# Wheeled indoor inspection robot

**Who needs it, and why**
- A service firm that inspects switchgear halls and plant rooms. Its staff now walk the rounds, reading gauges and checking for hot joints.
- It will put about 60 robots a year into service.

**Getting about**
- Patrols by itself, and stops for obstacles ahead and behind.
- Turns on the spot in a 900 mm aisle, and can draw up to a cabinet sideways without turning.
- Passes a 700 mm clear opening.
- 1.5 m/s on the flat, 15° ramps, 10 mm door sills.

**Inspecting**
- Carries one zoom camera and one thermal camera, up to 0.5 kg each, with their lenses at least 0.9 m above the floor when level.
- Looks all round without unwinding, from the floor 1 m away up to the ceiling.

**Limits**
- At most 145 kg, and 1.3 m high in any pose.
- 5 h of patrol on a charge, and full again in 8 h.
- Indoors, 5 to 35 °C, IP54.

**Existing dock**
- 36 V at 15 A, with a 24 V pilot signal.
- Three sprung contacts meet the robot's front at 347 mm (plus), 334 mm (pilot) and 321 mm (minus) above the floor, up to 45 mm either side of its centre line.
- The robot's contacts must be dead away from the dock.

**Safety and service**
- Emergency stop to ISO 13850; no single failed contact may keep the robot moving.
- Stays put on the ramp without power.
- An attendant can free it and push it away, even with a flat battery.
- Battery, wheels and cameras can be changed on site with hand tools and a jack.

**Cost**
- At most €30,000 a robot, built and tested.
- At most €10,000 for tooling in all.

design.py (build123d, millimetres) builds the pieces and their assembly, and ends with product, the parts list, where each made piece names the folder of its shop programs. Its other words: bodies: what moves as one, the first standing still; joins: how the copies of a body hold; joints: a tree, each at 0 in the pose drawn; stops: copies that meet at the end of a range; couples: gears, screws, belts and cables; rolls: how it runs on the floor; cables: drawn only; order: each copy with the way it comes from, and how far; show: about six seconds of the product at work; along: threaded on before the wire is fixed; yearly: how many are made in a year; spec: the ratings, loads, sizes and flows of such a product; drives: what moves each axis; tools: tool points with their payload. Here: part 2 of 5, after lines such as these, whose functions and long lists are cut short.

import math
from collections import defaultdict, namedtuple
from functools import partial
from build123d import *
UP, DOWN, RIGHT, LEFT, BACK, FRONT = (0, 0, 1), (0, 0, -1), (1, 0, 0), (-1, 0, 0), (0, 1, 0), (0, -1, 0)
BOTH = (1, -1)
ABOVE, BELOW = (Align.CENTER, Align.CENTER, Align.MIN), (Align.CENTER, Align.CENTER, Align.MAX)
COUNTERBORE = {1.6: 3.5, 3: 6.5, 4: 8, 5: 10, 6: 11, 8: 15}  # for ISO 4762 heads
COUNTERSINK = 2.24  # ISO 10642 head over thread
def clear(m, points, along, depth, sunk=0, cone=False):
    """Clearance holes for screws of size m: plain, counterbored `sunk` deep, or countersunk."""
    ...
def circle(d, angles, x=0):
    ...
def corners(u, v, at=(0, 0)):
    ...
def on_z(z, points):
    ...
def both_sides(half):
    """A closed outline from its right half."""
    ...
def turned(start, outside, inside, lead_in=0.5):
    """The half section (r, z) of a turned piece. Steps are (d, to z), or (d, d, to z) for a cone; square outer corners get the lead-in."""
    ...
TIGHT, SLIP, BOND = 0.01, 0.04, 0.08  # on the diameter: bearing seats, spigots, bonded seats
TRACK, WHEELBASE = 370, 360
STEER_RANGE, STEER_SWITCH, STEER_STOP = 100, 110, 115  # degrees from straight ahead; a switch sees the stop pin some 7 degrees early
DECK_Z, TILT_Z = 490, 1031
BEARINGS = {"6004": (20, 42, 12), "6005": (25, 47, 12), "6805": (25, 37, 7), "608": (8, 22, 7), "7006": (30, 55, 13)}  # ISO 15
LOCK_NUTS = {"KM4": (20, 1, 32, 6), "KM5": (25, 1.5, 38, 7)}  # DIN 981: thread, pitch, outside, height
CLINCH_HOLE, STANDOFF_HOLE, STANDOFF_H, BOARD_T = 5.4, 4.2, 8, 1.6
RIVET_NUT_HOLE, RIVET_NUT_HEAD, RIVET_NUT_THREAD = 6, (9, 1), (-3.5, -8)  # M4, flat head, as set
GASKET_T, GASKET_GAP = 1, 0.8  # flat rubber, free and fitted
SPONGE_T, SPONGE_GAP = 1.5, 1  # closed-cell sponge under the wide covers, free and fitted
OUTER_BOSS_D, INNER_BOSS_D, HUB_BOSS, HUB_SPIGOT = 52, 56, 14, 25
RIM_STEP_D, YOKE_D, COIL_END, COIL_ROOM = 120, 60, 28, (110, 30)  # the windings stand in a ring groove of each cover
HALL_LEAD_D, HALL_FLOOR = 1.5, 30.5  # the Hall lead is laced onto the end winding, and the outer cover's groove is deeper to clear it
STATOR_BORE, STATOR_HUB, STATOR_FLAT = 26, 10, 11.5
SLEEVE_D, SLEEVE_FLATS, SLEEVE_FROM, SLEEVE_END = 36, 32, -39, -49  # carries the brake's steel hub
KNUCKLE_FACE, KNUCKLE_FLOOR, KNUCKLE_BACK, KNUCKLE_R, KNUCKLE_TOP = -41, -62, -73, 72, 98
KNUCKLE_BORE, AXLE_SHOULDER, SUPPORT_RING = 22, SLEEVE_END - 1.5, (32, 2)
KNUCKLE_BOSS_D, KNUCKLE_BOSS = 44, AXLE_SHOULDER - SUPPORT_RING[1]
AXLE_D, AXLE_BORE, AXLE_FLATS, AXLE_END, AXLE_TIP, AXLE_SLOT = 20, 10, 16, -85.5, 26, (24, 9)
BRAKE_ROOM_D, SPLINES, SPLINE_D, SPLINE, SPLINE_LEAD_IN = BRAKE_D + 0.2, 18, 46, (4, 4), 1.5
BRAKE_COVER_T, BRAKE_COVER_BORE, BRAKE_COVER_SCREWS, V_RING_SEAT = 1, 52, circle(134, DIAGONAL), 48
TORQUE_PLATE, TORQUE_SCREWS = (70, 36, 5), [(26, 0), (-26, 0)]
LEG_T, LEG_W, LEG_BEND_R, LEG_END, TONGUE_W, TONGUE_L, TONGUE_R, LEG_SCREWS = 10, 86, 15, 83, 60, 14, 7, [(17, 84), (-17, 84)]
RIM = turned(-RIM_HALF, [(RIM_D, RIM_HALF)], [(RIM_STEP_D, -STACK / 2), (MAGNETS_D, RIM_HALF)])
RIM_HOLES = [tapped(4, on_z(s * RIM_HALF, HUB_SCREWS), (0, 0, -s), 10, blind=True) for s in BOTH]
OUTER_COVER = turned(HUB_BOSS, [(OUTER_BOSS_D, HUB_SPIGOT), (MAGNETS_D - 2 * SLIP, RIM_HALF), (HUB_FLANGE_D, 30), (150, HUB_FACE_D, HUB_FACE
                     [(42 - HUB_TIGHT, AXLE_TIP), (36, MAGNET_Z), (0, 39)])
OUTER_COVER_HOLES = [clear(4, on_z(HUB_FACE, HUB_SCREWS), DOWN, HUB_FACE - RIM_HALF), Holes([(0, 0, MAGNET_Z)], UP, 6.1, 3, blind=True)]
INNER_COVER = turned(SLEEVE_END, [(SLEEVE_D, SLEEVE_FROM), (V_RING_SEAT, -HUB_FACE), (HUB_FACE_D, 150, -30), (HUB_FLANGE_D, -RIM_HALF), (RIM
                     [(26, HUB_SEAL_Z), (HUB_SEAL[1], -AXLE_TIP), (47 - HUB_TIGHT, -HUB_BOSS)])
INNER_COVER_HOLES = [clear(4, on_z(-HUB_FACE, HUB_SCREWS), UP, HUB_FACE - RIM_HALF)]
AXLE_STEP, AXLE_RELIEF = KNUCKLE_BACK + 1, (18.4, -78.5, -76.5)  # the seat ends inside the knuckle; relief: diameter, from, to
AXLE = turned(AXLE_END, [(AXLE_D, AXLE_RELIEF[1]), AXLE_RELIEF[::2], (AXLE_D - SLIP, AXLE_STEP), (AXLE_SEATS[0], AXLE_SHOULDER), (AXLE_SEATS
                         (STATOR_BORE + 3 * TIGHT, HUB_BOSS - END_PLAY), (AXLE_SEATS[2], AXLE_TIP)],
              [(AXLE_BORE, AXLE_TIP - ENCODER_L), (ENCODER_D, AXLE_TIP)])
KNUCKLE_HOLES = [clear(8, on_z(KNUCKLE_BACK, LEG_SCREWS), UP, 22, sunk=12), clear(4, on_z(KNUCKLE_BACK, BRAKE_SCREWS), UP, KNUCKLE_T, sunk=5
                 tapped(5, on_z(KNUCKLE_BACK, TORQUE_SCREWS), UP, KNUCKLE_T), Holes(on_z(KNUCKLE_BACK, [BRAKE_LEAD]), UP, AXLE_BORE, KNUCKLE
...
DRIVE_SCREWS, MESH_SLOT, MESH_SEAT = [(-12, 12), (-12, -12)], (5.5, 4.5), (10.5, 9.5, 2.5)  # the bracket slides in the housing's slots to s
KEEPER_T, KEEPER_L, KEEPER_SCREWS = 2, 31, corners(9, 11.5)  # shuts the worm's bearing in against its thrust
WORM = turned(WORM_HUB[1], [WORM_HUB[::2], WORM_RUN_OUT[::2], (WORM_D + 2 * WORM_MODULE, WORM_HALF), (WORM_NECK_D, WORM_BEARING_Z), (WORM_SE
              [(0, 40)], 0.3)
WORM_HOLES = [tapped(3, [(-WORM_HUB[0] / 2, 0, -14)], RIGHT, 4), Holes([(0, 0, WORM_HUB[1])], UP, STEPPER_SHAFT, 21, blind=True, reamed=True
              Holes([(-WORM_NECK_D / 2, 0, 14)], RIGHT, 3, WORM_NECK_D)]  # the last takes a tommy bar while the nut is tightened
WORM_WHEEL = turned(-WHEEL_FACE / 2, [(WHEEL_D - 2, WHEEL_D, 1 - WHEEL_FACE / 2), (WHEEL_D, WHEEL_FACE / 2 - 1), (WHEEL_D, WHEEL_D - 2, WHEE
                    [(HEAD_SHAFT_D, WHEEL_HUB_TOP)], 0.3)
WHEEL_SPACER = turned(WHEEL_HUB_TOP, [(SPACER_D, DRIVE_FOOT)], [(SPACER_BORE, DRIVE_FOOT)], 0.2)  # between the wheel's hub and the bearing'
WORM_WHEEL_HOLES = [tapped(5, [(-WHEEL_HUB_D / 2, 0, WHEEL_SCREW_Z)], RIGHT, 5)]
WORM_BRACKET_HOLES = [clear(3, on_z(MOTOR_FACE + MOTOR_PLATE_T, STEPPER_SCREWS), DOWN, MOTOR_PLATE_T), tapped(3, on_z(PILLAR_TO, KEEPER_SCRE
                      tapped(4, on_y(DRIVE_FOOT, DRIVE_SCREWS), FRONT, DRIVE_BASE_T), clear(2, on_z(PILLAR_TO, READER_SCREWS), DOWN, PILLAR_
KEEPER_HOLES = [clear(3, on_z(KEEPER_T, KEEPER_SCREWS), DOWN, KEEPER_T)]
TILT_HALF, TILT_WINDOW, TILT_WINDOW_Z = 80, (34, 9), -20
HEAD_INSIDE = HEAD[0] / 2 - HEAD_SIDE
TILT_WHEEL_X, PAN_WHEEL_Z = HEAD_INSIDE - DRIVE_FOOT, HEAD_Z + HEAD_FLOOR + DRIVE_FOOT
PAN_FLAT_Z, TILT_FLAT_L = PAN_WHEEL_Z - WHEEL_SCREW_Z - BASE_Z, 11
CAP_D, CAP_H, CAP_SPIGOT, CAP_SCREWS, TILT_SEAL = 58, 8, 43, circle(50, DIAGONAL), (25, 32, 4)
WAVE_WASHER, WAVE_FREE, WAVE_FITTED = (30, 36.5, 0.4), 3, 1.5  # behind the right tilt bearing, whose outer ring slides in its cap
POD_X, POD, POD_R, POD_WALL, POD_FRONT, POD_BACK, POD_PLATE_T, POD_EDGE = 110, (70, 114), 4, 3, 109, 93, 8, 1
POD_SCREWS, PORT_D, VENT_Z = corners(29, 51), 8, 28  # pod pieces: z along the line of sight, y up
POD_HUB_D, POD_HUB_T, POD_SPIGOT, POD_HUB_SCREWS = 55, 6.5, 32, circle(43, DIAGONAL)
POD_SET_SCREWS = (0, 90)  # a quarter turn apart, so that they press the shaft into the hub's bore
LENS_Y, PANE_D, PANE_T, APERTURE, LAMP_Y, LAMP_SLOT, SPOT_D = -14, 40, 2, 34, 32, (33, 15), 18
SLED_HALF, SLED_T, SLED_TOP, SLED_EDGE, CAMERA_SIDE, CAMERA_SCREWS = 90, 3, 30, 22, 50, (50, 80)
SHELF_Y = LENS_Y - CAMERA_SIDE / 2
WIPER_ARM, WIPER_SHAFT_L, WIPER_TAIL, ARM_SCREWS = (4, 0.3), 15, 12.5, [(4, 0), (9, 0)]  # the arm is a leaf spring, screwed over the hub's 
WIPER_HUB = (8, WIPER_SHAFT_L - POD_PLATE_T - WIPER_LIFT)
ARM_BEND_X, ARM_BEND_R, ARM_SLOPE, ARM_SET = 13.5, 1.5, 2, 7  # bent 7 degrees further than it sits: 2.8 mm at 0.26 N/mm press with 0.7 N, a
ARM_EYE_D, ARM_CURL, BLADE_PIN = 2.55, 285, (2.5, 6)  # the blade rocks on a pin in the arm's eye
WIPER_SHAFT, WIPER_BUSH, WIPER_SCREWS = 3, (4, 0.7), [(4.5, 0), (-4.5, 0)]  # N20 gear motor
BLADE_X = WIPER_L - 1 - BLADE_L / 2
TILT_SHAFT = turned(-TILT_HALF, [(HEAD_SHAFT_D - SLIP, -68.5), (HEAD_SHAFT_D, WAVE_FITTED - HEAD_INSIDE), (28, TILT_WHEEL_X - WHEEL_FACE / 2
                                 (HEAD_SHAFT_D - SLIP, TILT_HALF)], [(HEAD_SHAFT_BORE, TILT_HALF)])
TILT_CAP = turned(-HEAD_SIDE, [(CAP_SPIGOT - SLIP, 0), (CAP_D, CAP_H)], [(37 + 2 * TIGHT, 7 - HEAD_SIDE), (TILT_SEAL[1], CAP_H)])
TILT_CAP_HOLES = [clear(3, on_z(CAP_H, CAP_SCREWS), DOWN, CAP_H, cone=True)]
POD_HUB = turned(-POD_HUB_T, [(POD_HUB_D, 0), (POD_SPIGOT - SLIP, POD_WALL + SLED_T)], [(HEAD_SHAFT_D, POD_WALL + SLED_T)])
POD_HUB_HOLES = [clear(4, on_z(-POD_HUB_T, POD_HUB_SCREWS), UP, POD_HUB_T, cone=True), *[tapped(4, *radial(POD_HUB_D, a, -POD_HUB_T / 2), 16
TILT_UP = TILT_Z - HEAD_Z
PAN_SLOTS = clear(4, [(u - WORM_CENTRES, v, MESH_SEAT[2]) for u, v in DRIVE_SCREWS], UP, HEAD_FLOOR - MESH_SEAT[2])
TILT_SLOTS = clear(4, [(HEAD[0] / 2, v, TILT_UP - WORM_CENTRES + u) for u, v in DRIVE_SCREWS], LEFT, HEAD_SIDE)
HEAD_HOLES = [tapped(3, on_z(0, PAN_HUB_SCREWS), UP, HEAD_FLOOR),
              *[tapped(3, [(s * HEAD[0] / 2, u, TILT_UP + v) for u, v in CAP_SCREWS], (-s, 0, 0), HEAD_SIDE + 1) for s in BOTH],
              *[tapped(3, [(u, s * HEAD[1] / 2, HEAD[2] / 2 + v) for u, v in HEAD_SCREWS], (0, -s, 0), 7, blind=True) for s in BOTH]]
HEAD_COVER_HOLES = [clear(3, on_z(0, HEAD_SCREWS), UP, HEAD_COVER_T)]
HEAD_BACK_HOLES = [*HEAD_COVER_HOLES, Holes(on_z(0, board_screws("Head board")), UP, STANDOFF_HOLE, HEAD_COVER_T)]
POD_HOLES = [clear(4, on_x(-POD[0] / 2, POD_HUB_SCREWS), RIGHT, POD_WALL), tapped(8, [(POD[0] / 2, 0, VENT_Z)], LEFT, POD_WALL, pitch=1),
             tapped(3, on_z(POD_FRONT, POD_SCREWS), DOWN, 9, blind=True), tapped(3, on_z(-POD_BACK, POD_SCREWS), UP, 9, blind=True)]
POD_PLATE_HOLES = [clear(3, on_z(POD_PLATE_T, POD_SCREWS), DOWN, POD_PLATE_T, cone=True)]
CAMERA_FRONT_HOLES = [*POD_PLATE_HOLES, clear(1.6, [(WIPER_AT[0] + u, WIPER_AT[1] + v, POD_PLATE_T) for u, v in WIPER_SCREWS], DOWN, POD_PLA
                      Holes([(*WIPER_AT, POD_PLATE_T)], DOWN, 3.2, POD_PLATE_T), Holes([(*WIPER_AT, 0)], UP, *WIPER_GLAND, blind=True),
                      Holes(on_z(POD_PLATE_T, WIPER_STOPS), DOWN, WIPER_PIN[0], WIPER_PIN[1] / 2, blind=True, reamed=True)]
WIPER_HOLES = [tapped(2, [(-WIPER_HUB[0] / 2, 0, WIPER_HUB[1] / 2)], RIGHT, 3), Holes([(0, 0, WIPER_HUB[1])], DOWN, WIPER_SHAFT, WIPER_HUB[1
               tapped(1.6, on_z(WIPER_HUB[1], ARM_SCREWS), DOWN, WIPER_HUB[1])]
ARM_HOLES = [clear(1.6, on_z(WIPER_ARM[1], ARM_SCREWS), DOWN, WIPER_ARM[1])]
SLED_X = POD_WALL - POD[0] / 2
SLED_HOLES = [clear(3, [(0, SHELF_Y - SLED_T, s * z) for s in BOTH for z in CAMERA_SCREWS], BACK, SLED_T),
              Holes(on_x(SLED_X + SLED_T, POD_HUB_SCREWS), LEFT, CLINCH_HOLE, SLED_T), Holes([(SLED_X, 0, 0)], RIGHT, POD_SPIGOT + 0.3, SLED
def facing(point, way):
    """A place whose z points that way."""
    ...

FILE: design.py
def drill(patterns):
    """Cuts the hole patterns out of the part that is being built."""
    for h in patterns:
        with Locations(*[facing(p, h.along) for p in h.points]):
            Cylinder(h.d / 2, h.depth, align=ABOVE, mode=Mode.SUBTRACT)
            if h.thread:
                Cylinder(h.screw / 2, h.thread, align=ABOVE, mode=Mode.SUBTRACT)
            if h.sunk:
                Cylinder(COUNTERBORE[h.screw] / 2, h.sunk, align=ABOVE, mode=Mode.SUBTRACT)
            if h.cone:
                Cone(h.cone / 2, h.screw / 2, (h.cone - h.screw) / 2, align=ABOVE, mode=Mode.SUBTRACT)


def outline(points, plane=Plane.XY, radius=0):
    """A closed sketch through the points, its corners rounded."""
    turn = sum(a[0] * b[1] - a[1] * b[0] for a, b in zip(points, [*points[1:], points[0]]))
    with BuildSketch(plane) as sketch:
        Polygon(*(points if turn > 0 else points[::-1]), align=None)
        if radius:
            fillet(sketch.vertices(), radius)
    return sketch.sketch


def near(shapes, *points):
    return [shapes.sort_by_distance((*p, 0)[:3])[0] for p in points]


def block(x, y, z, mode=Mode.ADD):
    """A box between two values on each axis."""
    with Locations((sum(x) / 2, sum(y) / 2, sum(z) / 2)):
        Box(abs(x[1] - x[0]), abs(y[1] - y[0]), abs(z[1] - z[0]), mode=mode)


def disc(d, z0, z1, at=(0, 0), mode=Mode.ADD):
    with Locations((*at, (z0 + z1) / 2)):
        Cylinder(d / 2, abs(z1 - z0), mode=mode)


def bore(d, z0, z1, at=(0, 0)):
    disc(d, z0, z1, at, Mode.SUBTRACT)


def half_tooth(module, teeth, r, backlash=BACKLASH):
    """Half the angle that a 20 degree involute tooth spans at radius r."""
    pitch_r, pressure = module * teeth / 2, math.radians(20)
    involute = lambda a: math.tan(a) - a
    return math.degrees((math.pi * module / 2 - backlash) / (2 * pitch_r) + involute(pressure) - involute(math.acos(min(pitch_r * math.cos(pressure) / r, 1))))


def toothed(module, teeth):
    """A spur outline with a tooth on +x; its tips run a little past the turned blank."""
    pitch_r = module * teeth / 2
    root, tip = pitch_r - 1.25 * module, pitch_r + 1.1 * module
    low = max(pitch_r * math.cos(math.radians(20)), root)
    at = lambda r, side: Vector(r, 0).rotate(Axis.Z, side * half_tooth(module, teeth, r))
    with BuildLine() as tooth:
        for side in BOTH:
            ThreePointArc(at(low, side), at(pitch_r, side), at(tip, side))
            if low > root:
                Line(at(root, side), at(low, side))
        Line(at(tip, -1), at(tip, 1))
        Line(at(root, 1), at(root, -1).rotate(Axis.Z, 360 / teeth))
    face = Face(Wire([e.rotate(Axis.Z, 360 * k / teeth) for k in range(teeth) for e in tooth.edges()]))
    return face if face.normal_at().Z > 0 else -face


# ---------------------------------------------------------------- covers
def end_form(depth, height, inset=0, past=0, recess=()):
    """The drafted body of an end cover, `inset` under its skin and running `past` its rim."""
    lean = math.tan(math.radians(DRAFT))
    with BuildPart() as form:
        for y in (inset, depth + past):
            less = 2 * (inset + (depth - y) * lean)
            with BuildSketch(Plane.XZ.offset(-y)):
                with Locations((0, height / 2)):
                    Rectangle(2 * HALF_W - less, height - less)
        loft(ruled=True)
        fillet(form.edges().filter_by(Axis.Z).group_by(Axis.Y)[0], CORNER_R - inset)
        sides = form.faces().sort_by(Axis.Z)
        fillet([e for f in (sides[0], sides[-1]) for e in f.edges() if e.center().Y < depth + past - 1], EDGE_R - inset)
        if recess:
            mitre, sections = inset * math.tan(math.radians(22.5)), []
            for k, (z, half, deep) in enumerate(recess):  # its flanks stand at 45 degrees
                flank = [(half + deep + 4 + 1.5 * inset, -4), (half + 0.75 * inset, deep + 0.75 * inset), (half, deep + inset)]
                sections.append(outline(both_sides(flank[:3 if inset else 2]), Plane.XY.offset(z - mitre * (k < 2))))
            loft(sections, ruled=True, mode=Mode.SUBTRACT)
    return form.part


def nose_form(inset=0, past=0):
    return end_form(NOSE_DEPTH, NOSE_RECESS[-1][0] - 2, inset, past, NOSE_RECESS)


def tail_form(inset=0, past=0):
    return end_form(TAIL_DEPTH, TAIL_H, inset, past)


def make_nose_cover():
    with BuildPart() as cover:
        add(nose_form())
        add(nose_form(SKIN, 1), mode=Mode.SUBTRACT)
        split(bisect_by=Plane.XY.offset(NOSE_H), keep=Keep.BOTTOM)
        extrude(outline(both_sides(NOSE_NOTCH), Plane.XZ, NOTCH_R), NOSE_DEPTH, both=True, mode=Mode.SUBTRACT)
        drill(NOSE_HOLES)
    return cover.part


def make_tail_cover():
    with BuildPart() as cover:
        add(tail_form())
        with Locations((0, TAIL_FACE - SKIN)):
            add(tail_form(SKIN, 1), mode=Mode.SUBTRACT)
        drill(TAIL_HOLES)
    return cover.part


def make_nose_window():
    with BuildPart() as window:
        extrude(outline(both_sides(WINDOW), radius=4), WINDOW_T)
        chamfer(window.edges().group_by(Axis.Z)[-1], WINDOW_BEVEL)
    return window.part


def make_cheek_plate():
    with BuildPart() as plate:
        extrude(outline(CHEEK, radius=CHEEK_R), CHEEK_T)
        drill([clear(4, [(x, z, 0) for x, z in COVER_SCREWS if x > 0], UP, CHEEK_T)])
    return plate.part


def make_bezel():
    with BuildPart() as bezel:
        extrude(outline(both_sides(BEZEL), Plane.XZ.offset(BEZEL_PROUD), 6), -BEZEL_PROUD - NOSE_FLOOR)
        ramp = NOSE_RECESS[1][0] + 0.5  # clears the cover's lower lip
        extrude(outline([(-0.2, 0), (NOSE_FLOOR, 0), (NOSE_FLOOR, ramp), (-0.2, ramp - NOSE_FLOOR - 0.2)], Plane.YZ), HALF_W, both=True, mode=Mode.SUBTRACT)
        with BuildSketch(Plane.XZ.offset(BEZEL_PROUD)):  # the sunk field round the charging block
            add(outline(both_sides(BEZEL_FIELD), radius=3))
            with Locations((0, BLOCK_Z)):
                Rectangle(*BLOCK[:2], mode=Mode.SUBTRACT)
        extrude(amount=-3, mode=Mode.SUBTRACT)
        drill([h._replace(depth=12) for h in NOSE_HOLES[2:]])
    return bezel.part


def make_charging_block():
    with BuildPart() as insulator:
        with BuildSketch():
            RectangleRounded(*BLOCK[:2], BLOCK_R)
        extrude(amount=BLOCK[2])
        chamfer(insulator.edges().group_by(Axis.Z)[-1], 1)
        with BuildSketch(Plane.XY.offset(BLOCK[2])):
            for v, w in zip(STRIP_ROWS, (STRIP_W, STRIP_W, PILOT_W)):
                with Locations((0, v)):
                    RectangleRounded(STRIP_L + 0.3, w + 0.3, STRIP_R + 0.15)
        extrude(amount=-STRIP_SUNK, mode=Mode.SUBTRACT)
        drill(BLOCK_HOLES)
    return insulator.part


def make_charging_strip(width=STRIP_W):
    with BuildPart() as strip:
        with BuildSketch():
            RectangleRounded(STRIP_L, width, STRIP_R)
        extrude(amount=STRIP_T)
        chamfer(strip.edges().group_by(Axis.Z)[-1], 1)
        drill(STRIP_HOLES)
    return strip.part


def make_pilot_strip():
    return make_charging_strip(PILOT_W)


def make_side_wall():
    with BuildPart() as wall:
        block((WALL_FROM, WALL_TO), (0, WALL_TOP - SILL_Z), (0, WALL_T))
        fillet(wall.edges().filter_by(Axis.Z), 2)
        drill(WALL_HOLES)
    return wall.part


def make_skirt():
    with BuildPart() as skirt:
        extrude(outline(both_sides([(y, z - SILL_Z) for y, z in SKIRT]), radius=10), SKIN)
        drill(SKIRT_HOLES)
    return skirt.part


def shoulder_section(y, inset=0, bottom=DECK_Z):
    """The shoulder's solid section at y, `inset` under its skin."""
    slope = math.radians(VALLEY_SLOPE)
    top, side = SHOULDER_Z - inset, HALF_W + SKIN - inset
    crest = SHOULDER_CREST + inset * math.tan(slope / 2)
    with BuildSketch(Plane.XZ.offset(-y)) as section:
        Polygon((crest - (top - bottom) / math.tan(slope), bottom), (side, bottom), (side, top), (crest, top), align=None)
        fillet(section.vertices().group_by(Axis.Y)[-1], max(SHOULDER_BEND_R + SKIN - inset, 1))
    return section.sketch


def make_left_shoulder():
    foot, side, low = DECK_Z - SKIN, HALF_W + SKIN, FLANK[0][1]
    mitre = SKIN * math.tan(math.radians(VALLEY_SLOPE / 2))
    over = [(VALLEY_HALF, foot), (SHOULDER_CREST, SHOULDER_Z), (side, SHOULDER_Z)]
    under = [(VALLEY_HALF + mitre, foot - SKIN), (SHOULDER_CREST + mitre, SHOULDER_Z - SKIN), (HALF_W, SHOULDER_Z - SKIN)]
    with BuildPart() as shoulder:
        with BuildSketch(Plane.XZ.offset(-SHOULDER_FROM)) as section:
            Polygon((SHOULDER_FOOT, foot - SKIN), *under, (HALF_W, low), (side, low), *over[::-1], (SHOULDER_FOOT, foot), align=None)
            fillet(near(section.vertices(), over[0], *under[1:]), SHOULDER_BEND_R)
            fillet(near(section.vertices(), under[0], *over[1:]), SHOULDER_BEND_R + SKIN)
        extrude(amount=SHOULDER_FROM - SHOULDER_TO)
        with BuildSketch(Plane.YZ.offset(HALF_W)) as flank:
            Polygon(*FLANK, (SHOULDER_TO, low), align=None)
            fillet(near(flank.vertices(), *FLANK[1:-1]), FLANK_R)
        extrude(amount=SKIN)
        block((0, LEDGE_NOTCH[0]), (-LEDGE_NOTCH[1], LEDGE_NOTCH[1]), (foot - SKIN, foot), Mode.SUBTRACT)
        drill(SHOULDER_HOLES)
    return shoulder.part


def other_hand(part):
    with BuildPart() as mirrored:
        add(part)
        mirror(about=Plane.YZ, mode=Mode.REPLACE)
    return mirrored.part


def make_right_shoulder():
    return other_hand(make_left_shoulder())


def lamp_plan(inset=0, start=VALLEY_HALF, end=SHOULDER_FROM):
    with BuildSketch() as plan:
        corner = (HALF_W + SKIN - inset, inset - HALF_L)
        Polygon((start, corner[1]), corner, (corner[0], end), (start, end), align=None)
        fillet(near(plan.vertices(), corner), LAMP_CORNER_R - inset)
    return plan.sketch


def lens_plan(play=0):
    with BuildSketch() as plan:
        add(lamp_plan(-play, LENS_FROM - play, SHOULDER_FROM - 8 + play))
        add(lamp_plan(LENS_W + play), mode=Mode.SUBTRACT)
    return plan.sketch


def cap_tongue(y, way, bottom):
    """The lip by which an end cap is bonded under the shoulder."""
    with BuildPart() as tongue:
        extrude(shoulder_section(y - way * SKIN, SKIN, bottom), CAP_TONGUE + SKIN, dir=(0, way, 0))
        extrude(shoulder_section(y - way * SKIN, 2 * SKIN, bottom), CAP_TONGUE + SKIN, dir=(0, way, 0), mode=Mode.SUBTRACT)
    return tongue.part


def make_left_lamp_cap():
    sill, lean, foot = Plane.XY.offset(LAMP_Z), 1 / math.tan(math.radians(VALLEY_SLOPE)), DECK_Z - SKIN
    toe, crest = VALLEY_HALF + SKIN * lean, VALLEY_HALF + (LAMP_Z - foot) * lean
    with BuildPart() as cheek:  # carries the valley's wall on to the nose
        section = [(DECK_HALF - CAP_LEDGE, foot - SKIN + 0.3), (toe + 1, foot - SKIN + 0.3), (crest + 5, LAMP_Z), (crest, LAMP_Z), (VALLEY_HALF, foot), (DECK_HALF - CAP_LEDGE, foot)]
        extrude(outline(section, Plane.XZ.offset(-SHOULDER_FROM)), SHOULDER_FROM + HALF_L)
        add(NOSE * nose_form(SKIN + 1), mode=Mode.INTERSECT)
    with BuildPart() as cap:
        extrude(sill * lamp_plan(), SHOULDER_Z - LAMP_Z)
        brow = [e for e in cap.edges().group_by(Axis.Z)[-1] if e.center().X > VALLEY_HALF + 1 and e.center().Y < SHOULDER_FROM - 1]
        fillet(brow, SHOULDER_BEND_R + SKIN - 0.5)
        extrude(shoulder_section(SHOULDER_FROM), HALF_L + SHOULDER_FROM + 1, mode=Mode.INTERSECT)
        add(cheek.part)
        extrude(sill * lamp_plan(LENS_W + 2.5, LENS_FROM - 2, SHOULDER_FROM - SKIN), LENS_H + 2, mode=Mode.SUBTRACT)
        extrude(sill * lens_plan(0.2), LENS_H, mode=Mode.SUBTRACT)
        extrude(sill * lamp_plan(LENS_W - 1, LENS_FROM + 6, SHOULDER_FROM - 14), LENS_H - 2, mode=Mode.SUBTRACT)  # lets the light through
        add(cap_tongue(SHOULDER_FROM, 1, LAMP_Z + 1))
        extrude(shoulder_section(SHOULDER_FROM, 2 * SKIN, LAMP_Z), SKIN + 1, mode=Mode.SUBTRACT)
    return cap.part


def make_right_lamp_cap():
    return other_hand(make_left_lamp_cap())


def make_lamp_lens():
    with BuildPart() as lens:
        extrude(lens_plan(), LENS_H)
    return lens.part


def rear_cap_form(inset):
    (crest, top), (end, low) = REAR_CAP
    with BuildPart() as form:
        extrude(shoulder_section(SHOULDER_TO, inset), SHOULDER_TO - crest)
        tip = shoulder_section(end - inset, inset, DECK_Z - 1).moved(Location((0, 0, low - top)))
        loft([shoulder_section(crest, inset, DECK_Z - 1), tip], ruled=True)
        split(bisect_by=Plane.XY.offset(DECK_Z), keep=Keep.TOP)
    return form.part


def make_left_rear_cap():
    with BuildPart() as cap:
        add(rear_cap_form(0))
        block((DECK_HALF + 0.5, SHOULDER_CREST), (SHOULDER_TO, WALL_TO), (DECK_Z - SKIN, DECK_Z + 0.5))  # closes the gutter beside the deck
        block((DECK_HALF - CAP_LEDGE, SHOULDER_CREST), (SHOULDER_TO, WALL_TO), (DECK_Z - 2 * SKIN + 0.3, DECK_Z - SKIN))  # carries the deck's gasket
        add(rear_cap_form(SKIN + 0.5), mode=Mode.SUBTRACT)
        add(cap_tongue(SHOULDER_TO, -1, DECK_Z + 5))
    return cap.part


def make_right_rear_cap():
    return other_hand(make_left_rear_cap())


def foot_plan(margin=0):
    """The mast's foot with the lugs of the lifting eyes."""
    with BuildSketch() as plan:
        Rectangle(*MAST_FOOT[:2])
        for x, y in EYES:
            with Locations((x, y / 2)):
                SlotCenterToCenter(abs(y), EYE_LUG_W, rotation=90)
        fillet(plan.vertices().filter_by(lambda v: abs(v.Y) < MAST_FOOT[1] / 2 + 1), MAST_R)
        if margin:
            offset(amount=margin)
    return plan.sketch


def deck_plate(front, rear, holes):
    with BuildPart() as deck:
        with BuildSketch():
            with Locations((0, (front + rear) / 2)):
                RectangleRounded(2 * DECK_HALF, rear - front, 2)
            add(foot_plan(DECK_SEAM), mode=Mode.SUBTRACT)
        extrude(amount=SKIN)
        drill(holes)
    return deck.part


def make_front_deck():
    return deck_plate(DECK_FROM, -DECK_SEAM / 2, FRONT_DECK_HOLES)


def make_rear_deck():
    return deck_plate(DECK_SEAM / 2, WALL_TO, REAR_DECK_HOLES)


def make_deck_gasket():
    with BuildPart() as seal:
        with BuildSketch():
            add(outline(both_sides([(DECK_HALF, DECK_FROM), (DECK_HALF, WALL_TO), (SHOULDER_FOOT, WALL_TO), (SHOULDER_FOOT, DECK_FROM + CAP_LEDGE)])))
            add(foot_plan(MAST_LEDGE))
            add(foot_plan(0.2), mode=Mode.SUBTRACT)
            with Locations(*DECK_SCREWS):
                Circle(DECK_SPACER[1] / 2 - 0.2, mode=Mode.SUBTRACT)  # it grips the spacers
        extrude(amount=SPONGE_T)
    return seal.part


def make_lidar_pedestal():
    with BuildPart() as pedestal:
        with BuildSketch():
            RectangleRounded(PEDESTAL_BASE, PEDESTAL_BASE, 8)
        extrude(amount=PEDESTAL_BASE_H)
        disc(PEDESTAL_D, 0, PEDESTAL_H)
        bore(PEDESTAL_BORE, 0, PEDESTAL_H - PEDESTAL_ROOF)
        drill(PEDESTAL_HOLES)
    return pedestal.part


# ---------------------------------------------------------------- frame
def housing_seats():
    """Each runs out at the plate's edge."""
    with BuildSketch() as seats:
        with GridLocations(TRACK + SKIM_R, WHEELBASE - CASE_END + CASE_W / 2, 2, 2):
            RectangleRounded(CASE_W + SKIM_R + 2 * SEAT_MARGIN, CASE_END + CASE_W / 2 + 2 * SEAT_MARGIN, SKIM_R)
    return seats.sketch


def make_chassis_plate():
    with BuildPart() as plate:
        with BuildSketch() as plan:
            Polygon(*both_sides(CHASSIS), align=None)
            fillet(near(plan.vertices(), *corners(*CHASSIS[-1])), CORNER_R - SKIN + 1)
            RectangleRounded(*BATTERY_HOLE, 5, mode=Mode.SUBTRACT)
            with GridLocations(TRACK, WHEELBASE, 2, 2):
                Circle(CASE_SPIGOT_D / 2 + 0.15, mode=Mode.SUBTRACT)
            with Locations(*VENTS):
                Circle(VENT_D / 2, mode=Mode.SUBTRACT)
        extrude(amount=PLATE_T)
        extrude(Plane.XY.offset(PLATE_T) * housing_seats(), -SKIM, mode=Mode.SUBTRACT)
        drill(CHASSIS_HOLES)
    return plate.part


def foam_strip(size):
    with BuildPart() as strip:
        Box(*size, align=ABOVE)
    return strip.part


def make_sill_seal():
    return foam_strip(SILL_SEAL)


def make_tray_seal():
    return foam_strip(TRAY_SEAL)


def make_post():
    with BuildPart() as post:
        with BuildSketch():
            RectangleRounded(POST, POST, POST_WALL + 1)
            RectangleRounded(POST - 2 * POST_WALL, POST - 2 * POST_WALL, 1, mode=Mode.SUBTRACT)
        extrude(amount=TOP_Z - FLOOR_Z)
        drill(POST_HOLES)
    return post.part


def make_side_post():
    with BuildPart() as post:
        extrude(outline([(0, 0), (ANGLE, 0), (ANGLE, ANGLE_T), (ANGLE_T, ANGLE_T), (ANGLE_T, ANGLE), (0, ANGLE)]), ANGLE_L)
        drill(SIDE_POST_HOLES)
    return post.part


def make_corner_post():
    with BuildPart() as post:
        Box(*CORNER_POST, ANGLE_L, align=ABOVE)
        drill(CORNER_POST_HOLES)
    return post.part


def make_cover_bracket():
    with BuildPart() as bracket:
        extrude(outline(BRACKET, radius=1), PLATE_T)
        drill(BRACKET_HOLES)
    return bracket.part


def make_top_plate():
    half, front, rear = TOP_PLATE
    with BuildPart() as plate:
        with BuildSketch():
            with Locations((0, (front + rear) / 2)):
                RectangleRounded(2 * half, rear - front, 5)
            for x, y, w, l in TOP_WINDOWS:
                with Locations((x, y)):
                    RectangleRounded(w, l, 8, mode=Mode.SUBTRACT)
            Circle(MAST_BORE / 2, mode=Mode.SUBTRACT)
        extrude(amount=PLATE_T)
        drill(TOP_PLATE_HOLES)
    return plate.part


def make_battery_tray():
    t, r, high, w, l = TRAY_T, TRAY_BEND_R, CHASSIS_Z - TRAY_Z, TRAY_W / 2, TRAY_L / 2
    with BuildPart() as tray:
        with BuildSketch(Plane.YZ) as hat:
            Polygon(*both_sides([(l, 0), (l, high - t), (l + TRAY_LIP, high - t), (l + TRAY_LIP, high), (l - t, high), (l - t, t)]), align=None)
            fillet(near(hat.vertices(), *both_sides([(l, high - t), (l - t, t)])), r)
            fillet(near(hat.vertices(), *both_sides([(l, 0), (l - t, high)])), r + t)
        extrude(amount=w - TRAY_RELIEF, both=True)
        with BuildSketch(Plane.XZ) as sides:
            Polygon(*both_sides([(w, 0), (w, high - TRAY_GAP), (w - t, high - TRAY_GAP), (w - t, t)]), align=None)
            fillet(near(sides.vertices(), *both_sides([(w - t, t)])), r)
            fillet(near(sides.vertices(), *both_sides([(w, 0)])), r + t)
        extrude(amount=l - TRAY_RELIEF, both=True)
        for s in BOTH:  # the walls close the corners
            block((s * (w - t), s * w), (-TRAY_SIDE_HALF, TRAY_SIDE_HALF), (TRAY_RELIEF, high - TRAY_GAP))
            block((-w, w), (s * (l - t), s * l), (TRAY_RELIEF, high - TRAY_RELIEF))
        drill(TRAY_HOLES)
    return tray.part


def panel_notch(name, margin=0):
    with BuildSketch() as notch:
        with Locations((0, PANEL_TO - PANEL_MID)):
            RectangleRounded(PANEL_NOTCH_W + 2 * margin, 2 * (PANEL_TO - PANEL_NOTCH_Z[name] + margin), PANEL_NOTCH_R + margin)
    return notch.sketch


def panel(half, holes, notch=None):
    with BuildPart() as plate:
        with BuildSketch():
            with Locations((0, (PANEL_FROM + PANEL_TO) / 2 - PANEL_MID)):
                RectangleRounded(2 * half, PANEL_TO - PANEL_FROM, 4)
            if notch:
                add(notch, mode=Mode.SUBTRACT)
        extrude(amount=PANEL_T)
        drill(holes)
    return plate.part


def make_heat_plate():
    return panel(HEAT_HALF, HEAT_PLATE_HOLES)

def make_power_panel():
    return panel(PANEL_HALF, POWER_PANEL_HOLES, panel_notch("Power panel"))


def make_computer_panel():
    return panel(PANEL_HALF, COMPUTER_PANEL_HOLES, panel_notch("Computer panel"))


def bare_board(name):
    with BuildPart() as board:
        with BuildSketch():
            RectangleRounded(*BOARDS[name][:2], BOARD_R)
            with Locations(*board_screws(name, placed=False)):
                Circle(BOARD_HOLE / 2, mode=Mode.SUBTRACT)
        extrude(amount=BOARD_T)
    return board.part


def make_power_board():
    return bare_board("Power board")


def make_control_board():
    return bare_board("Control board")


def make_head_board():
    return bare_board("Head board")


# ---------------------------------------------------------------- hub wheel, leg and steering
def revolved(section, holes=()):
    with BuildPart() as piece:
        revolve(outline(section, Plane.XZ))
        drill(holes)
    return piece.part


def make_rim():
    return revolved(RIM, RIM_HOLES)


def coil_room(boss_d, side, floor):
    outer = COIL_ROOM[0]
    with BuildSketch() as groove:
        Circle(outer / 2)
        Circle(boss_d / 2 + 0.5, mode=Mode.SUBTRACT)
    extrude(groove.sketch, side * floor, mode=Mode.SUBTRACT)


def make_outer_hub_cover():
    with BuildPart() as cover:
        add(revolved(OUTER_COVER, OUTER_COVER_HOLES))
        coil_room(OUTER_BOSS_D, 1, HALL_FLOOR)
    return cover.part


def make_inner_hub_cover():
    with BuildPart() as cover:
        add(revolved(INNER_COVER, INNER_COVER_HOLES))
        coil_room(INNER_BOSS_D, -1, COIL_ROOM[1])
        for s in BOTH:
            block((-SLEEVE_D, SLEEVE_D), (s * SLEEVE_FLATS / 2, s * SLEEVE_D), (SLEEVE_END, SLEEVE_FROM), Mode.SUBTRACT)
    return cover.part


def make_axle():
    with BuildPart() as axle:
        revolve(outline(AXLE, Plane.XZ))
        for s in BOTH:
            block((-AXLE_D, AXLE_D), (s * AXLE_FLATS / 2, s * AXLE_D), (AXLE_END, AXLE_STEP), Mode.SUBTRACT)
        block((-AXLE_D, AXLE_D), (-STATOR_FLAT, -AXLE_D), (-STATOR_HUB, HUB_BOSS), Mode.SUBTRACT)
        with BuildSketch(Plane.XZ):  # the motor's cable leaves the bore here
            SlotOverall(*AXLE_SLOT, rotation=90)
        extrude(amount=-AXLE_D, mode=Mode.SUBTRACT)
    return axle.part


def tongue_room():
    with BuildSketch() as room:
        with Locations((0, LEG_END + (TONGUE_R - TONGUE_L) / 2)):
            RectangleRounded(TONGUE_W + 0.4, TONGUE_L + TONGUE_R + 1, TONGUE_R)
    return room.sketch


def make_knuckle():
    corner = Vector(LEG_W / 2, KNUCKLE_TOP)
    flank = corner.normalized().rotate(Axis.Z, -math.degrees(math.acos(KNUCKLE_R / corner.length))) * KNUCKLE_R
    with BuildPart() as knuckle:
        with BuildSketch(Plane.XY.offset(KNUCKLE_BACK)) as face:
            with BuildLine():
                Polyline(*both_sides([(flank.X, flank.Y), (corner.X, corner.Y)]))
                ThreePointArc((-flank.X, flank.Y), (0, -KNUCKLE_R), flank)
            make_face()
            fillet(face.vertices().group_by(Axis.Y)[-1], 3)
        extrude(amount=KNUCKLE_FACE - KNUCKLE_BACK)
        bore(BRAKE_ROOM_D, KNUCKLE_FLOOR, KNUCKLE_FACE)
        disc(KNUCKLE_BOSS_D, KNUCKLE_FLOOR, KNUCKLE_BOSS)
        bore(KNUCKLE_BORE, KNUCKLE_BACK, KNUCKLE_BOSS)
        block((-KNUCKLE_R, KNUCKLE_R), (LEG_END, KNUCKLE_TOP), (KNUCKLE_FACE - LEG_T, KNUCKLE_FACE), Mode.SUBTRACT)
        extrude(Plane.XY.offset(KNUCKLE_FACE) * tongue_room(), -LEG_T, mode=Mode.SUBTRACT)
        lead_in(knuckle, (BRAKE_ROOM_D, KNUCKLE_FACE), (KNUCKLE_BORE, KNUCKLE_BOSS))
        drill(KNUCKLE_HOLES)
    return knuckle.part


def lead_in(piece, *rims, size=0.5):
    """Chamfers the round edges given as (diameter, z)."""
    rounds = piece.edges().filter_by(GeomType.CIRCLE)
    chamfer([e for e in rounds if any(abs(2 * e.radius - d) < 0.001 and abs(e.arc_center.Z - z) < 0.001 for d, z in rims)], size)


def make_brake_cover():
    with BuildPart() as cover:
        with BuildSketch():
            Circle(KNUCKLE_R)
            Circle(BRAKE_COVER_BORE / 2, mode=Mode.SUBTRACT)
            split(bisect_by=Plane.XZ.offset(TONGUE_L + 1 - LEG_END))  # ends under the leg
        extrude(amount=BRAKE_COVER_T)
        drill(BRAKE_COVER_HOLES)
    return cover.part


def make_torque_plate():
    with BuildPart() as plate:
        with BuildSketch():
            SlotOverall(*TORQUE_PLATE[:2])
        extrude(amount=TORQUE_PLATE[2])
        with BuildSketch():
            Circle(AXLE_D / 2 + 0.2)
            Rectangle(2 * AXLE_D, AXLE_FLATS + 0.15, mode=Mode.INTERSECT)
        extrude(amount=TORQUE_PLATE[2], mode=Mode.SUBTRACT)
        drill(TORQUE_PLATE_HOLES)
    return plate.part


def make_leg():
    inner, outer, shoulder = KNUCKLE_FACE, KNUCKLE_FACE - LEG_T, AXLE_DROP + LEG_END
    end = shoulder - TONGUE_L
    with BuildPart() as leg:
        with BuildSketch(Plane.XZ) as section:
            Polygon((0, 0), (outer, 0), (outer, shoulder), (inner, shoulder), (inner, -LEG_T), (0, -LEG_T), align=None)
            fillet(near(section.vertices(), (inner, -LEG_T)), LEG_BEND_R)
            fillet(near(section.vertices(), (outer, 0)), LEG_BEND_R + LEG_T)
        extrude(amount=LEG_W / 2, both=True)
        with BuildSketch():
            Circle(LEG_W / 2)
            split(bisect_by=Plane.YZ)
        extrude(amount=-LEG_T)
        with BuildSketch(Plane.YZ.offset(outer)) as tongue:
            Polygon(*both_sides([(TONGUE_W / 2, end), (TONGUE_W / 2, shoulder)]), align=None)
            fillet(tongue.vertices().group_by(Axis.Y)[0], TONGUE_R)
        extrude(amount=LEG_T)
        bore(SPIGOT_D, -LEG_T, 0)
        lead_in(leg, (SPIGOT_D, 0))
        drill(LEG_HOLES)
    return leg.part


def make_steering_spindle():
    with BuildPart() as spindle:
        add(revolved(SPINDLE, SPINDLE_HOLES))
        block((-FLANGE_D, 0), (-CABLE_GROOVE[0] / 2, CABLE_GROOVE[0] / 2), (-SPIGOT_H, CABLE_GROOVE[1]), Mode.SUBTRACT)
        with BuildSketch(Plane.YZ.offset(KEY_FLOOR)):
            with Locations((0, KEY_Z)):
                SlotOverall(*KEY, rotation=90)
        extrude(amount=KEY[1], mode=Mode.SUBTRACT)
    return spindle.part


def case_plan(z):
    with BuildSketch(Plane.XY.offset(z)) as plan:
        with Locations(((CASE_END - CASE_W / 2) / 2, 0)):
            RectangleRounded(CASE_END + CASE_W / 2, CASE_W, CASE_R)
    return plan.sketch


def make_steering_housing():
    _, seat, wide = BEARINGS["7006"]
    with BuildPart() as housing:
        extrude(case_plan(CASE_FOOT), CASE_TOP - CASE_FOOT)
        disc(CASE_SPIGOT_D, CASE_BOTTOM, CASE_FOOT)
        bore(CASE_WAIST_D, CASE_BOTTOM, CASE_TOP)
        bore(seat - TIGHT, CASE_BOTTOM, LOWER_BEARING + wide)
        bore(seat - TIGHT, UPPER_BEARING, CASE_TOP)
        bore(GEAR_ROOM_D, GEAR_Z - 1, CASE_TOP)
        lead_in(housing, (seat - TIGHT, CASE_BOTTOM), (CASE_SPIGOT_D, CASE_BOTTOM), (seat - TIGHT, GEAR_Z - 1))
        bore(PINION_ROOM_D, GEAR_Z - 1, CASE_TOP, (STEER_CENTRES, 0))
        drill(CASE_HOLES)
    return housing.part


def stop_groove():
    with BuildSketch() as groove:
        SlotArc(CenterArc((0, 0), STOP_CIRCLE / 2, 180 - STEER_STOP, 2 * STEER_STOP, mode=Mode.PRIVATE), STOP_GROOVE[0])
    return groove.sketch


def make_steering_lid():
    with BuildPart() as lid:
        extrude(case_plan(0), LID_T)
        bore(LID_BORE, 0, LID_T)
        bore(SERVO_PILOT, 0, LID_T, (STEER_CENTRES, 0))
        lead_in(lid, (SERVO_PILOT, LID_T), (LID_BORE, LID_T))
        extrude(stop_groove(), STOP_GROOVE[1], UP, mode=Mode.SUBTRACT)
        drill(LID_HOLES)
    return lid.part


def spur_gear(section, teeth, face, key, keyway, holes):
    with BuildPart() as gear:
        revolve(outline(section, Plane.XZ))
        extrude(toothed(STEER_MODULE, teeth), face + 1, both=True, mode=Mode.INTERSECT)
        block((0, keyway), (-key / 2, key / 2), (0, face), Mode.SUBTRACT)
        drill(holes)
    return gear.part


def make_steering_gear():
    return spur_gear(GEAR, GEAR_TEETH, GEAR_H, KEY[1], GEAR_KEYWAY, GEAR_HOLES)


def make_steering_pinion():
    return spur_gear(PINION, PINION_TEETH, PINION_H, SERVO_KEY, PINION_KEYWAY, PINION_HOLES)


# ---------------------------------------------------------------- mast and head
def make_mast_half():
    with BuildPart() as half:
        for inset, mode in ((0, Mode.ADD), (MAST_T, Mode.SUBTRACT)):
            for z, (w, l) in ((0, MAST_LOW), (MAST_TOP_Z - MAST_Z, MAST_HIGH)):
                with BuildSketch(Plane.XY.offset(z)):
                    RectangleRounded(w - 2 * inset, l - 2 * inset, MAST_R - inset)
            loft(ruled=True, mode=mode)
        web = (0, (MAST_HIGH[1] - MAST_LOW[1]) / 2, MAST_TOP_Z - MAST_Z)
        split(bisect_by=Plane((0, MAST_LOW[1] / 2 - MAST_T - 0.5, 0), z_dir=web))  # the square-cut edge gapes under the weld
        split(bisect_by=Plane.XZ, keep=Keep.BOTTOM)
    return half.part


def make_mast_foot():
    with BuildPart() as foot:
        extrude(foot_plan(MAST_LEDGE), SKIN)
        extrude(foot_plan(), MAST_FOOT[2])
        bore(MAST_BORE, 0, MAST_FOOT[2])
        drill(MAST_FOOT_HOLES)
    return foot.part


def make_mast_top():
    with BuildPart() as flange:
        with BuildSketch():
            RectangleRounded(*MAST_TOP[:2], MAST_TOP_R)
            Circle(MAST_BORE / 2, mode=Mode.SUBTRACT)
        extrude(amount=MAST_TOP[2])
        drill(MAST_TOP_HOLES)
    return flange.part


def make_pan_base():
    with BuildPart() as base:
        with BuildSketch():
            RectangleRounded(*MAST_TOP[:2], MAST_TOP_R)
        extrude(amount=MAST_TOP[2])
        with BuildSketch():
            Circle(BASE_D / 2)
            with Locations(*FLUTES):
                Circle(FLUTE_D / 2, mode=Mode.SUBTRACT)
        extrude(amount=BASE_H)
        bore(PAN_SEAL[1], PAN_SEAL_Z, BASE_H)
        bore(BASE_ROOM_D, PAN_FOOT_TOP, BASE_H)
        bore(PAN_FOOT_D, BASE_FLOOR, BASE_H)
        bore(BASE_BORE, 0, BASE_H)
        lead_in(base, (PAN_SEAL[1], BASE_H), (PAN_FOOT_D, PAN_FOOT_TOP))
        drill(PAN_BASE_HOLES)
    return base.part


def make_pan_spindle():
    z = PAN_FLAT_Z
    with BuildPart() as spindle:
        add(revolved(PAN_SPINDLE, PAN_SPINDLE_HOLES))
        block((HEAD_FLAT, HEAD_SHAFT_D), (-HEAD_SHAFT_D, HEAD_SHAFT_D), (z - WHEEL_FLAT_W / 2, z + WHEEL_FLAT_W / 2), Mode.SUBTRACT)
    return spindle.part


def make_pan_spacer():
    return revolved(PAN_SPACER)


def make_pan_hub():
    return revolved(PAN_HUB, PAN_HUB_HOLES)


def head_section(hollow=True, inset=0):
    with BuildSketch() as section:
        RectangleRounded(HEAD[0] - 2 * inset, HEAD[2] - 2 * inset, HEAD_R - inset)
        if hollow:
            RectangleRounded(HEAD[0] - 2 * HEAD_SIDE, HEAD[2] - 2 * HEAD_FLOOR, HEAD_ROOM_R, mode=Mode.SUBTRACT)
    return section.sketch


def make_head_housing():
    with BuildPart() as housing:
        extrude(Plane.XZ * Pos(0, HEAD[2] / 2) * head_section(), HEAD[1] / 2, both=True)
        bore(PAN_HUB_SPIGOT, 0, HEAD_FLOOR)
        with Locations((0, 0, TILT_UP)):
            Cylinder(CAP_SPIGOT / 2, HEAD[0], rotation=(0, 90, 0), mode=Mode.SUBTRACT)
        mouths = [e for e in housing.edges().filter_by(GeomType.CIRCLE) if e.radius > 20 and (abs(e.arc_center.X) > HEAD_INSIDE + 1 or e.arc_center.Z < 1)]
        chamfer(mouths, 0.5)
        for *size, deep in ((*MESH_SLOT, HEAD_FLOOR), MESH_SEAT):
            with BuildSketch():
                with Locations(*[p[:2] for p in PAN_SLOTS.points]):
                    SlotOverall(*size)
            extrude(amount=deep, mode=Mode.SUBTRACT)
        with BuildSketch(Plane.YZ.offset(HEAD_INSIDE)):
            with Locations(*[p[1:] for p in TILT_SLOTS.points]):
                SlotOverall(*MESH_SLOT, rotation=90)
        extrude(amount=HEAD_SIDE, mode=Mode.SUBTRACT)
        drill(HEAD_HOLES)
    return housing.part


def make_head_front(holes=HEAD_COVER_HOLES):
    with BuildPart() as cover:
        extrude(head_section(hollow=False), HEAD_COVER_T)
        extrude(Plane.XY.offset(HEAD_COVER_T) * head_section(False, HEAD_COVER_RIM), -SPONGE_GAP, mode=Mode.SUBTRACT)
        drill(holes)
    return cover.part


def make_head_back():
    return make_head_front(HEAD_BACK_HOLES)


def gasket(section, screws, m=3, thick=GASKET_T):
    with BuildPart() as seal:
        extrude(section, thick)
        drill([clear(m, on_z(0, screws), UP, thick)])
    return seal.part


def make_head_gasket():
    return gasket(head_section(inset=HEAD_COVER_RIM + 0.2), HEAD_SCREWS, thick=SPONGE_T)


def make_worm_bracket():
    half = STEPPER_SIDE / 2
    with BuildPart() as bracket:
        with BuildSketch(Plane.XY.offset(MOTOR_FACE)):
            Polygon(*both_sides([(half, -half), (half, DRIVE_FOOT)]), align=None)
            Circle(STEPPER_PILOT / 2 + 0.05, mode=Mode.SUBTRACT)
            with Locations((half, 0)):
                RectangleRounded(2 * (half - WHEEL_NOTCH[0]), WHEEL_NOTCH[1], WHEEL_NOTCH_R, mode=Mode.SUBTRACT)
        extrude(amount=MOTOR_PLATE_T)
        block((-half, PILLAR_HALF), (DRIVE_FOOT - DRIVE_BASE_T, DRIVE_FOOT), (MOTOR_FACE, PILLAR_TO))
        block((-PILLAR_HALF, PILLAR_HALF), (-half, DRIVE_FOOT), (PILLAR_FROM, PILLAR_TO))
        chamfer(near(bracket.edges(), (-half, DRIVE_FOOT)), FOOT_BEVEL)  # passes the housing's corner
        block((FOOT_RELIEF[0], half), (DRIVE_FOOT - FOOT_RELIEF[1], DRIVE_FOOT), (MOTOR_FACE, PILLAR_TO), Mode.SUBTRACT)  # clears the tilt cap's screws
        with Locations(facing((WORM_CENTRES, DRIVE_FOOT, 0), FRONT)):
            Cylinder(WHEEL_HUB_D / 2, DRIVE_BASE_T, align=ABOVE, mode=Mode.SUBTRACT)
        bore(PILLAR_BORE, PILLAR_FROM, PILLAR_TO)
        bore(BEARINGS["608"][1] - TIGHT, WORM_BEARING_Z, PILLAR_TO)
        lead_in(bracket, (BEARINGS["608"][1] - TIGHT, PILLAR_TO), size=0.3)
        drill(WORM_BRACKET_HOLES)
    return bracket.part


def make_bearing_keeper():
    with BuildPart() as keeper:
        with BuildSketch():
            RectangleRounded(2 * PILLAR_HALF, KEEPER_L, 3)
        extrude(amount=KEEPER_T)
        bore(PILLAR_BORE, 0, KEEPER_T)
        drill(KEEPER_HOLES)
    return keeper.part


def make_worm():
    root, tip = WORM_D / 2 - 1.25 * WORM_MODULE, WORM_D / 2 + WORM_MODULE + 0.2
    mouth = WORM_GROOVE_TIP / 2 + (tip - root) * math.tan(math.radians(20))
    with BuildPart() as groove:
        with BuildLine():
            turn = Helix(WORM_LEAD, WORM_LEAD, WORM_D / 2)
        sweep(outline([(root, -WORM_GROOVE_TIP / 2), (tip, -mouth), (tip, mouth), (root, WORM_GROOVE_TIP / 2)], Plane.XZ), turn, is_frenet=True)
    with BuildPart() as worm:
        revolve(outline(WORM, Plane.XZ))
        for k in range(-4, 4):
            add(groove.part.moved(Location((0, 0, k * WORM_LEAD))), mode=Mode.SUBTRACT)
        drill(WORM_HOLES)
    return worm.part


def gap_point(side, r, z):
    """A point of the hobbed tooth gap that lies on +x, at radius r and z off the wheel's middle. Each slice of the worm rolls on the wheel as a rack."""
    pitch_r, flank, twist, x = WORM_MODULE * WHEEL_TEETH / 2, math.tan(math.radians(20)), WORM_LEAD / math.tau, r
    for _ in range(50):
        depth = WORM_CENTRES - x
        worm_r = math.hypot(depth, z)
        y = (pitch_r - x) / (side * flank * depth / worm_r + twist * z / worm_r ** 2)  # the flank's normal runs through the pitch point
        x += (r - math.hypot(x, y)) / 2
    rack = side * (WORM_LEAD / 4 + WORM_PLAY / 2 - (worm_r - WORM_D / 2) * flank) + twist * math.atan2(z, depth)
    return Vector(x, y).rotate(Axis.Z, math.degrees((rack - y) / pitch_r))


def gap_section(z):
    root, mouth = WORM_CENTRES - math.sqrt((WORM_D / 2 + 1.25 * WORM_MODULE) ** 2 - z ** 2), WHEEL_D / 2 + 0.1
    flanks = [[gap_point(side, r, z) for r in (root, (root + mouth) / 2, mouth)] for side in BOTH]
    with BuildSketch(Plane.XY.offset(z)) as section:
        with BuildLine():
            for flank, end in zip(flanks, (0, -1)):
                ThreePointArc(*flank)
                Line(flanks[0][end], flanks[1][end])
        make_face()
    return section.sketch


def make_worm_wheel():
    with BuildPart() as gap:
        loft([gap_section(k * (WHEEL_FACE + 0.4) / 6) for k in range(-3, 4)])
    with BuildPart() as wheel:
        revolve(outline(WORM_WHEEL, Plane.XZ))
        Torus(THROAT_R + THROAT_D / 2, THROAT_D / 2, mode=Mode.SUBTRACT)
        with PolarLocations(0, WHEEL_TEETH, 180 / WHEEL_TEETH):
            add(gap.part, mode=Mode.SUBTRACT)
        drill(WORM_WHEEL_HOLES)
    return wheel.part


def make_wheel_spacer():
    return revolved(WHEEL_SPACER)


def make_tilt_shaft():
    d, z = HEAD_SHAFT_D, TILT_WHEEL_X + WHEEL_SCREW_Z
    with BuildPart() as shaft:
        revolve(outline(TILT_SHAFT, Plane.XZ))
        block((-d, d), (HEAD_FLAT, d), (z - WHEEL_FLAT_W / 2, z + WHEEL_FLAT_W / 2), Mode.SUBTRACT)
        with Locations(*[Rot(0, 0, a) for a in POD_SET_SCREWS]):  # flats for the pod hubs' set screws
            for end in BOTH:
                block((HEAD_FLAT, d), (-d, d), (end * (TILT_HALF - TILT_FLAT_L), end * TILT_HALF), Mode.SUBTRACT)
        with BuildSketch(Plane.YZ):  # the camera leads go in here
            with Locations((0, TILT_WINDOW_Z)):
                SlotOverall(*TILT_WINDOW, rotation=90)
        extrude(amount=d, mode=Mode.SUBTRACT)
    return shaft.part


def make_tilt_cap():
    return revolved(TILT_CAP, TILT_CAP_HOLES)


def make_pod_hub():
    return revolved(POD_HUB, POD_HUB_HOLES)


def pod_section():
    with BuildSketch() as room:
        Rectangle(POD[0] - 2 * POD_WALL, POD[1] - 2 * POD_WALL)
        with Locations(*POD_SCREWS):
            RectangleRounded(PORT_D, PORT_D, 3, mode=Mode.SUBTRACT)
        with Locations(*corners(POD[0] / 2 - POD_WALL, POD[1] / 2 - POD_WALL)):
            RectangleRounded(PORT_D + 6, PORT_D + 6, 3, mode=Mode.SUBTRACT)
    with BuildSketch() as section:
        RectangleRounded(*POD, POD_R)
        add(room.sketch, mode=Mode.SUBTRACT)
    return section.sketch


def make_pod_body():
    with BuildPart() as body:
        extrude(Plane.XY.offset(-POD_BACK) * pod_section(), POD_FRONT + POD_BACK)
        with Locations(facing((-POD[0] / 2, 0, 0), RIGHT)):
            Cylinder(POD_SPIGOT / 2, POD_WALL, align=ABOVE, mode=Mode.SUBTRACT)
        drill(POD_HOLES)
    return body.part


def make_pod_gasket():
    return gasket(pod_section(), POD_SCREWS)


def make_pod_back(holes=POD_PLATE_HOLES):
    with BuildPart() as plate:
        with BuildSketch():
            RectangleRounded(*POD, POD_R)
        extrude(amount=POD_PLATE_T)
        chamfer(plate.edges().group_by(Axis.Z)[-1], POD_EDGE)
        drill(holes)
    return plate.part


def window_seat():
    bore(APERTURE, 0, POD_PLATE_T, (0, LENS_Y))
    bore(PANE_D + 1, POD_PLATE_T - PANE_T, POD_PLATE_T, (0, LENS_Y))

def make_camera_front():
    with BuildPart() as plate:
        add(make_pod_back(CAMERA_FRONT_HOLES))
        window_seat()
        with BuildSketch():
            with Locations((0, LAMP_Y)):
                SlotOverall(*LAMP_SLOT)
        extrude(amount=POD_PLATE_T, mode=Mode.SUBTRACT)
    return plate.part


def make_thermal_front():
    with BuildPart() as plate:
        add(make_pod_back())
        window_seat()
        bore(SPOT_D, 0, POD_PLATE_T, (0, LAMP_Y))
    return plate.part


def make_camera_sled():
    low, inner = SHELF_Y - SLED_T, SLED_X + SLED_T
    with BuildPart() as sled:
        with BuildSketch() as section:
            Polygon((SLED_X, low), (SLED_EDGE, low), (SLED_EDGE, SHELF_Y), (inner, SHELF_Y), (inner, SLED_TOP), (SLED_X, SLED_TOP), align=None)
            fillet(near(section.vertices(), (inner, SHELF_Y)), SLED_T)
            fillet(near(section.vertices(), (SLED_X, low)), 2 * SLED_T)
        extrude(amount=SLED_HALF, both=True)
        drill(SLED_HOLES)
    return sled.part


def make_wiper_hub():
    with BuildPart() as hub:
        with BuildSketch() as plan:
            Circle(WIPER_HUB[0] / 2)
            with Locations((WIPER_TAIL / 2, 0)):
                SlotOverall(WIPER_TAIL, WIPER_ARM[0])
            fillet(plan.vertices().filter_by(lambda v: 0 < v.X < WIPER_HUB[0]), 3.5)
        extrude(amount=WIPER_HUB[1])
        drill(WIPER_HOLES)
    return hub.part


def make_wiper_arm():
    wide, t = WIPER_ARM
    with BuildPart() as arm:
        with BuildSketch(Plane.XZ):
            with BuildLine():
                ends = []
                for skin in (0, t):
                    root = Line((-WIPER_SHAFT, skin), (ARM_BEND_X, skin))
                    knee = JernArc(root @ 1, root % 1, ARM_BEND_R + skin, -ARM_SLOPE)
                    leaf = PolarLine(knee @ 1, BLADE_X - ARM_BEND_X, -ARM_SLOPE)
                    eye = JernArc(leaf @ 1, leaf % 1, ARM_EYE_D / 2 + skin, -ARM_CURL)
                    ends.append((root @ 0, eye @ 1))
                for across in zip(*ends):
                    Line(*across)
            make_face()
        extrude(amount=wide / 2, both=True)
        drill(ARM_HOLES)
    return arm.part


def d_section(d, flat):
    """A shaft's section with a flat on its -x side."""
    with BuildSketch() as section:
        Circle(d / 2)
        with Locations((-flat - d / 2, 0)):
            Rectangle(d, d, mode=Mode.SUBTRACT)
    return section.sketch


# ---------------------------------------------------------------- bought parts
SCREW_HEADS = {"Cap": {1.6: (3, 1.6), 2: (3.8, 2), 3: (5.5, 3), 4: (7, 4), 5: (8.5, 5), 6: (10, 6), 8: (13, 8)}, "Button": {3: (5.7, 1.65), 4: (7.6, 2.2), 5: (9.5, 2.75), 6: (10.5, 3.3)}}


def socket(across, z, depth):
    with BuildSketch(Plane.XY.offset(z)) as hexagon:
        RegularPolygon(across / 2, 6, major_radius=False)
    extrude(hexagon.sketch, -depth, mode=Mode.SUBTRACT)


def make_screw(kind, m, length):
    r, tip = m / 2, min(0.12 * m, 0.6)
    shank = [(0, -length), (r - tip, -length), (r, tip - length)]
    if kind in SCREW_HEADS:
        d, top = SCREW_HEADS[kind][m]
        crown = [(d / 2, 0.9 * top), (0.45 * d, top)] if kind == "Cap" else [(d / 2, 0.15 * top), (0.45 * d, 0.45 * top), (0.36 * d, 0.78 * top), (0.24 * d, top)]
        head = [(r, 0), (d / 2, 0), *crown]
    else:
        top, head = 0, [(r, 0)] if kind == "Set" else [(r, r - COUNTERSINK * r), (COUNTERSINK * r, 0)]
    with BuildPart() as screw:
        revolve(outline([*shank, *head, (0, top)], Plane.XZ))
        socket({"Cap": 0.8, "Set": 0.5}.get(kind, 0.62) * m, top, (0.55 if kind == "Cap" else 0.35) * m)
    return screw.part


def make_ring(inside, outside, height):
    with BuildPart() as ring:
        disc(outside, 0, height)
        if inside:
            bore(inside, 0, height)
    return ring.part


def make_bearing_ring(size, outer):
    d, od, wide = BEARINGS[size]
    race = d + 0.32 * (od - d)
    race += 0.06 * outer
    groove = race + 0.2 * wide  # the row of balls is drawn as a ridge on the inner ring
    track = [(race, 0.35 * wide), (race, groove, wide / 2), (groove, race, 0.65 * wide), (race, wide)]
    return revolved(turned(0, *(([(od, wide)], track) if outer else (track, [(d, wide)])), 0.3))


def make_shaft_seal(d, od, wide):
    r, h = d / 2, (od - d) / 2
    lip = [(0.25, 0), (1, 0), (1, 1), (0.75, 1), (0.75, 0.3), (0.4, 0.3), (0.4, 0.9), (0.2, 0.9), (0, 0.75), (0, 0.6)]
    return revolved([(r + a * h, b * wide) for a, b in lip])


def make_nut(m, across, height):
    with BuildPart() as nut:
        with BuildSketch():
            RegularPolygon(across / 2, 6, major_radius=False)
            Circle(m / 2, mode=Mode.SUBTRACT)
        extrude(amount=height)
    return nut.part


def make_lock_nut(size):
    m, _, d, height = LOCK_NUTS[size]
    with BuildPart() as nut:
        add(make_ring(m, d, height))
        with PolarLocations(d / 2, 4):
            Box(4, 4, height, align=ABOVE, mode=Mode.SUBTRACT)
    return nut.part


def make_clinch_nut():
    return revolved([(2, -0.9), (CLINCH_HOLE / 2, -0.9), (CLINCH_HOLE / 2, 0), (3.95, 0), (3.95, 2), (2, 2)])


def make_rivet_nut():
    """As set: its neck is folded to a collar behind the post's wall."""
    (head_d, head), (thread_from, end), r = RIVET_NUT_HEAD, RIVET_NUT_THREAD, RIVET_NUT_HOLE / 2
    collar = [(r, -POST_WALL - 1.2), (1.35 * r, -POST_WALL - 1.2), (1.35 * r, -POST_WALL), (r, -POST_WALL)]
    return revolved([(2, end), (r, end), *collar, (r, 0), (head_d / 2, 0), (head_d / 2, head), (2.35, head), (2.35, thread_from), (2, thread_from)])


def make_blind_standoff():
    return revolved(turned(0, [(STANDOFF_HOLE + 2 * TIGHT, STANDOFF_H)], [(0, STANDOFF_H / 2), (3, STANDOFF_H)], 0.1))


def make_worm_nut():
    with BuildPart() as nut:
        add(make_nut(8, 13, 9.2))
        revolve(outline([(0, 0), (6.2, 0), (7.6, 0.8), (7.6, 6), (6.4, 6.8), (6.1, 6.8), (5.2, 9.2), (0, 9.2)], Plane.XZ), mode=Mode.INTERSECT)
    return nut.part


def make_wave_washer():
    *rims, t = WAVE_WASHER
    rise = (WAVE_FITTED - t) / 2
    waves = [Edge.make_spline([(*circle(d, [a])[0], rise + rise * math.cos(math.radians(3 * a))) for a in range(0, 360, 10)], periodic=True) for d in rims]
    with BuildPart() as washer:
        extrude(Face.make_surface_from_curves(*waves), t, UP)
    return washer.part


def make_dowel(d, length):
    return revolved(turned(0, [(d + TIGHT, length)], [(0, length)], d / 10))
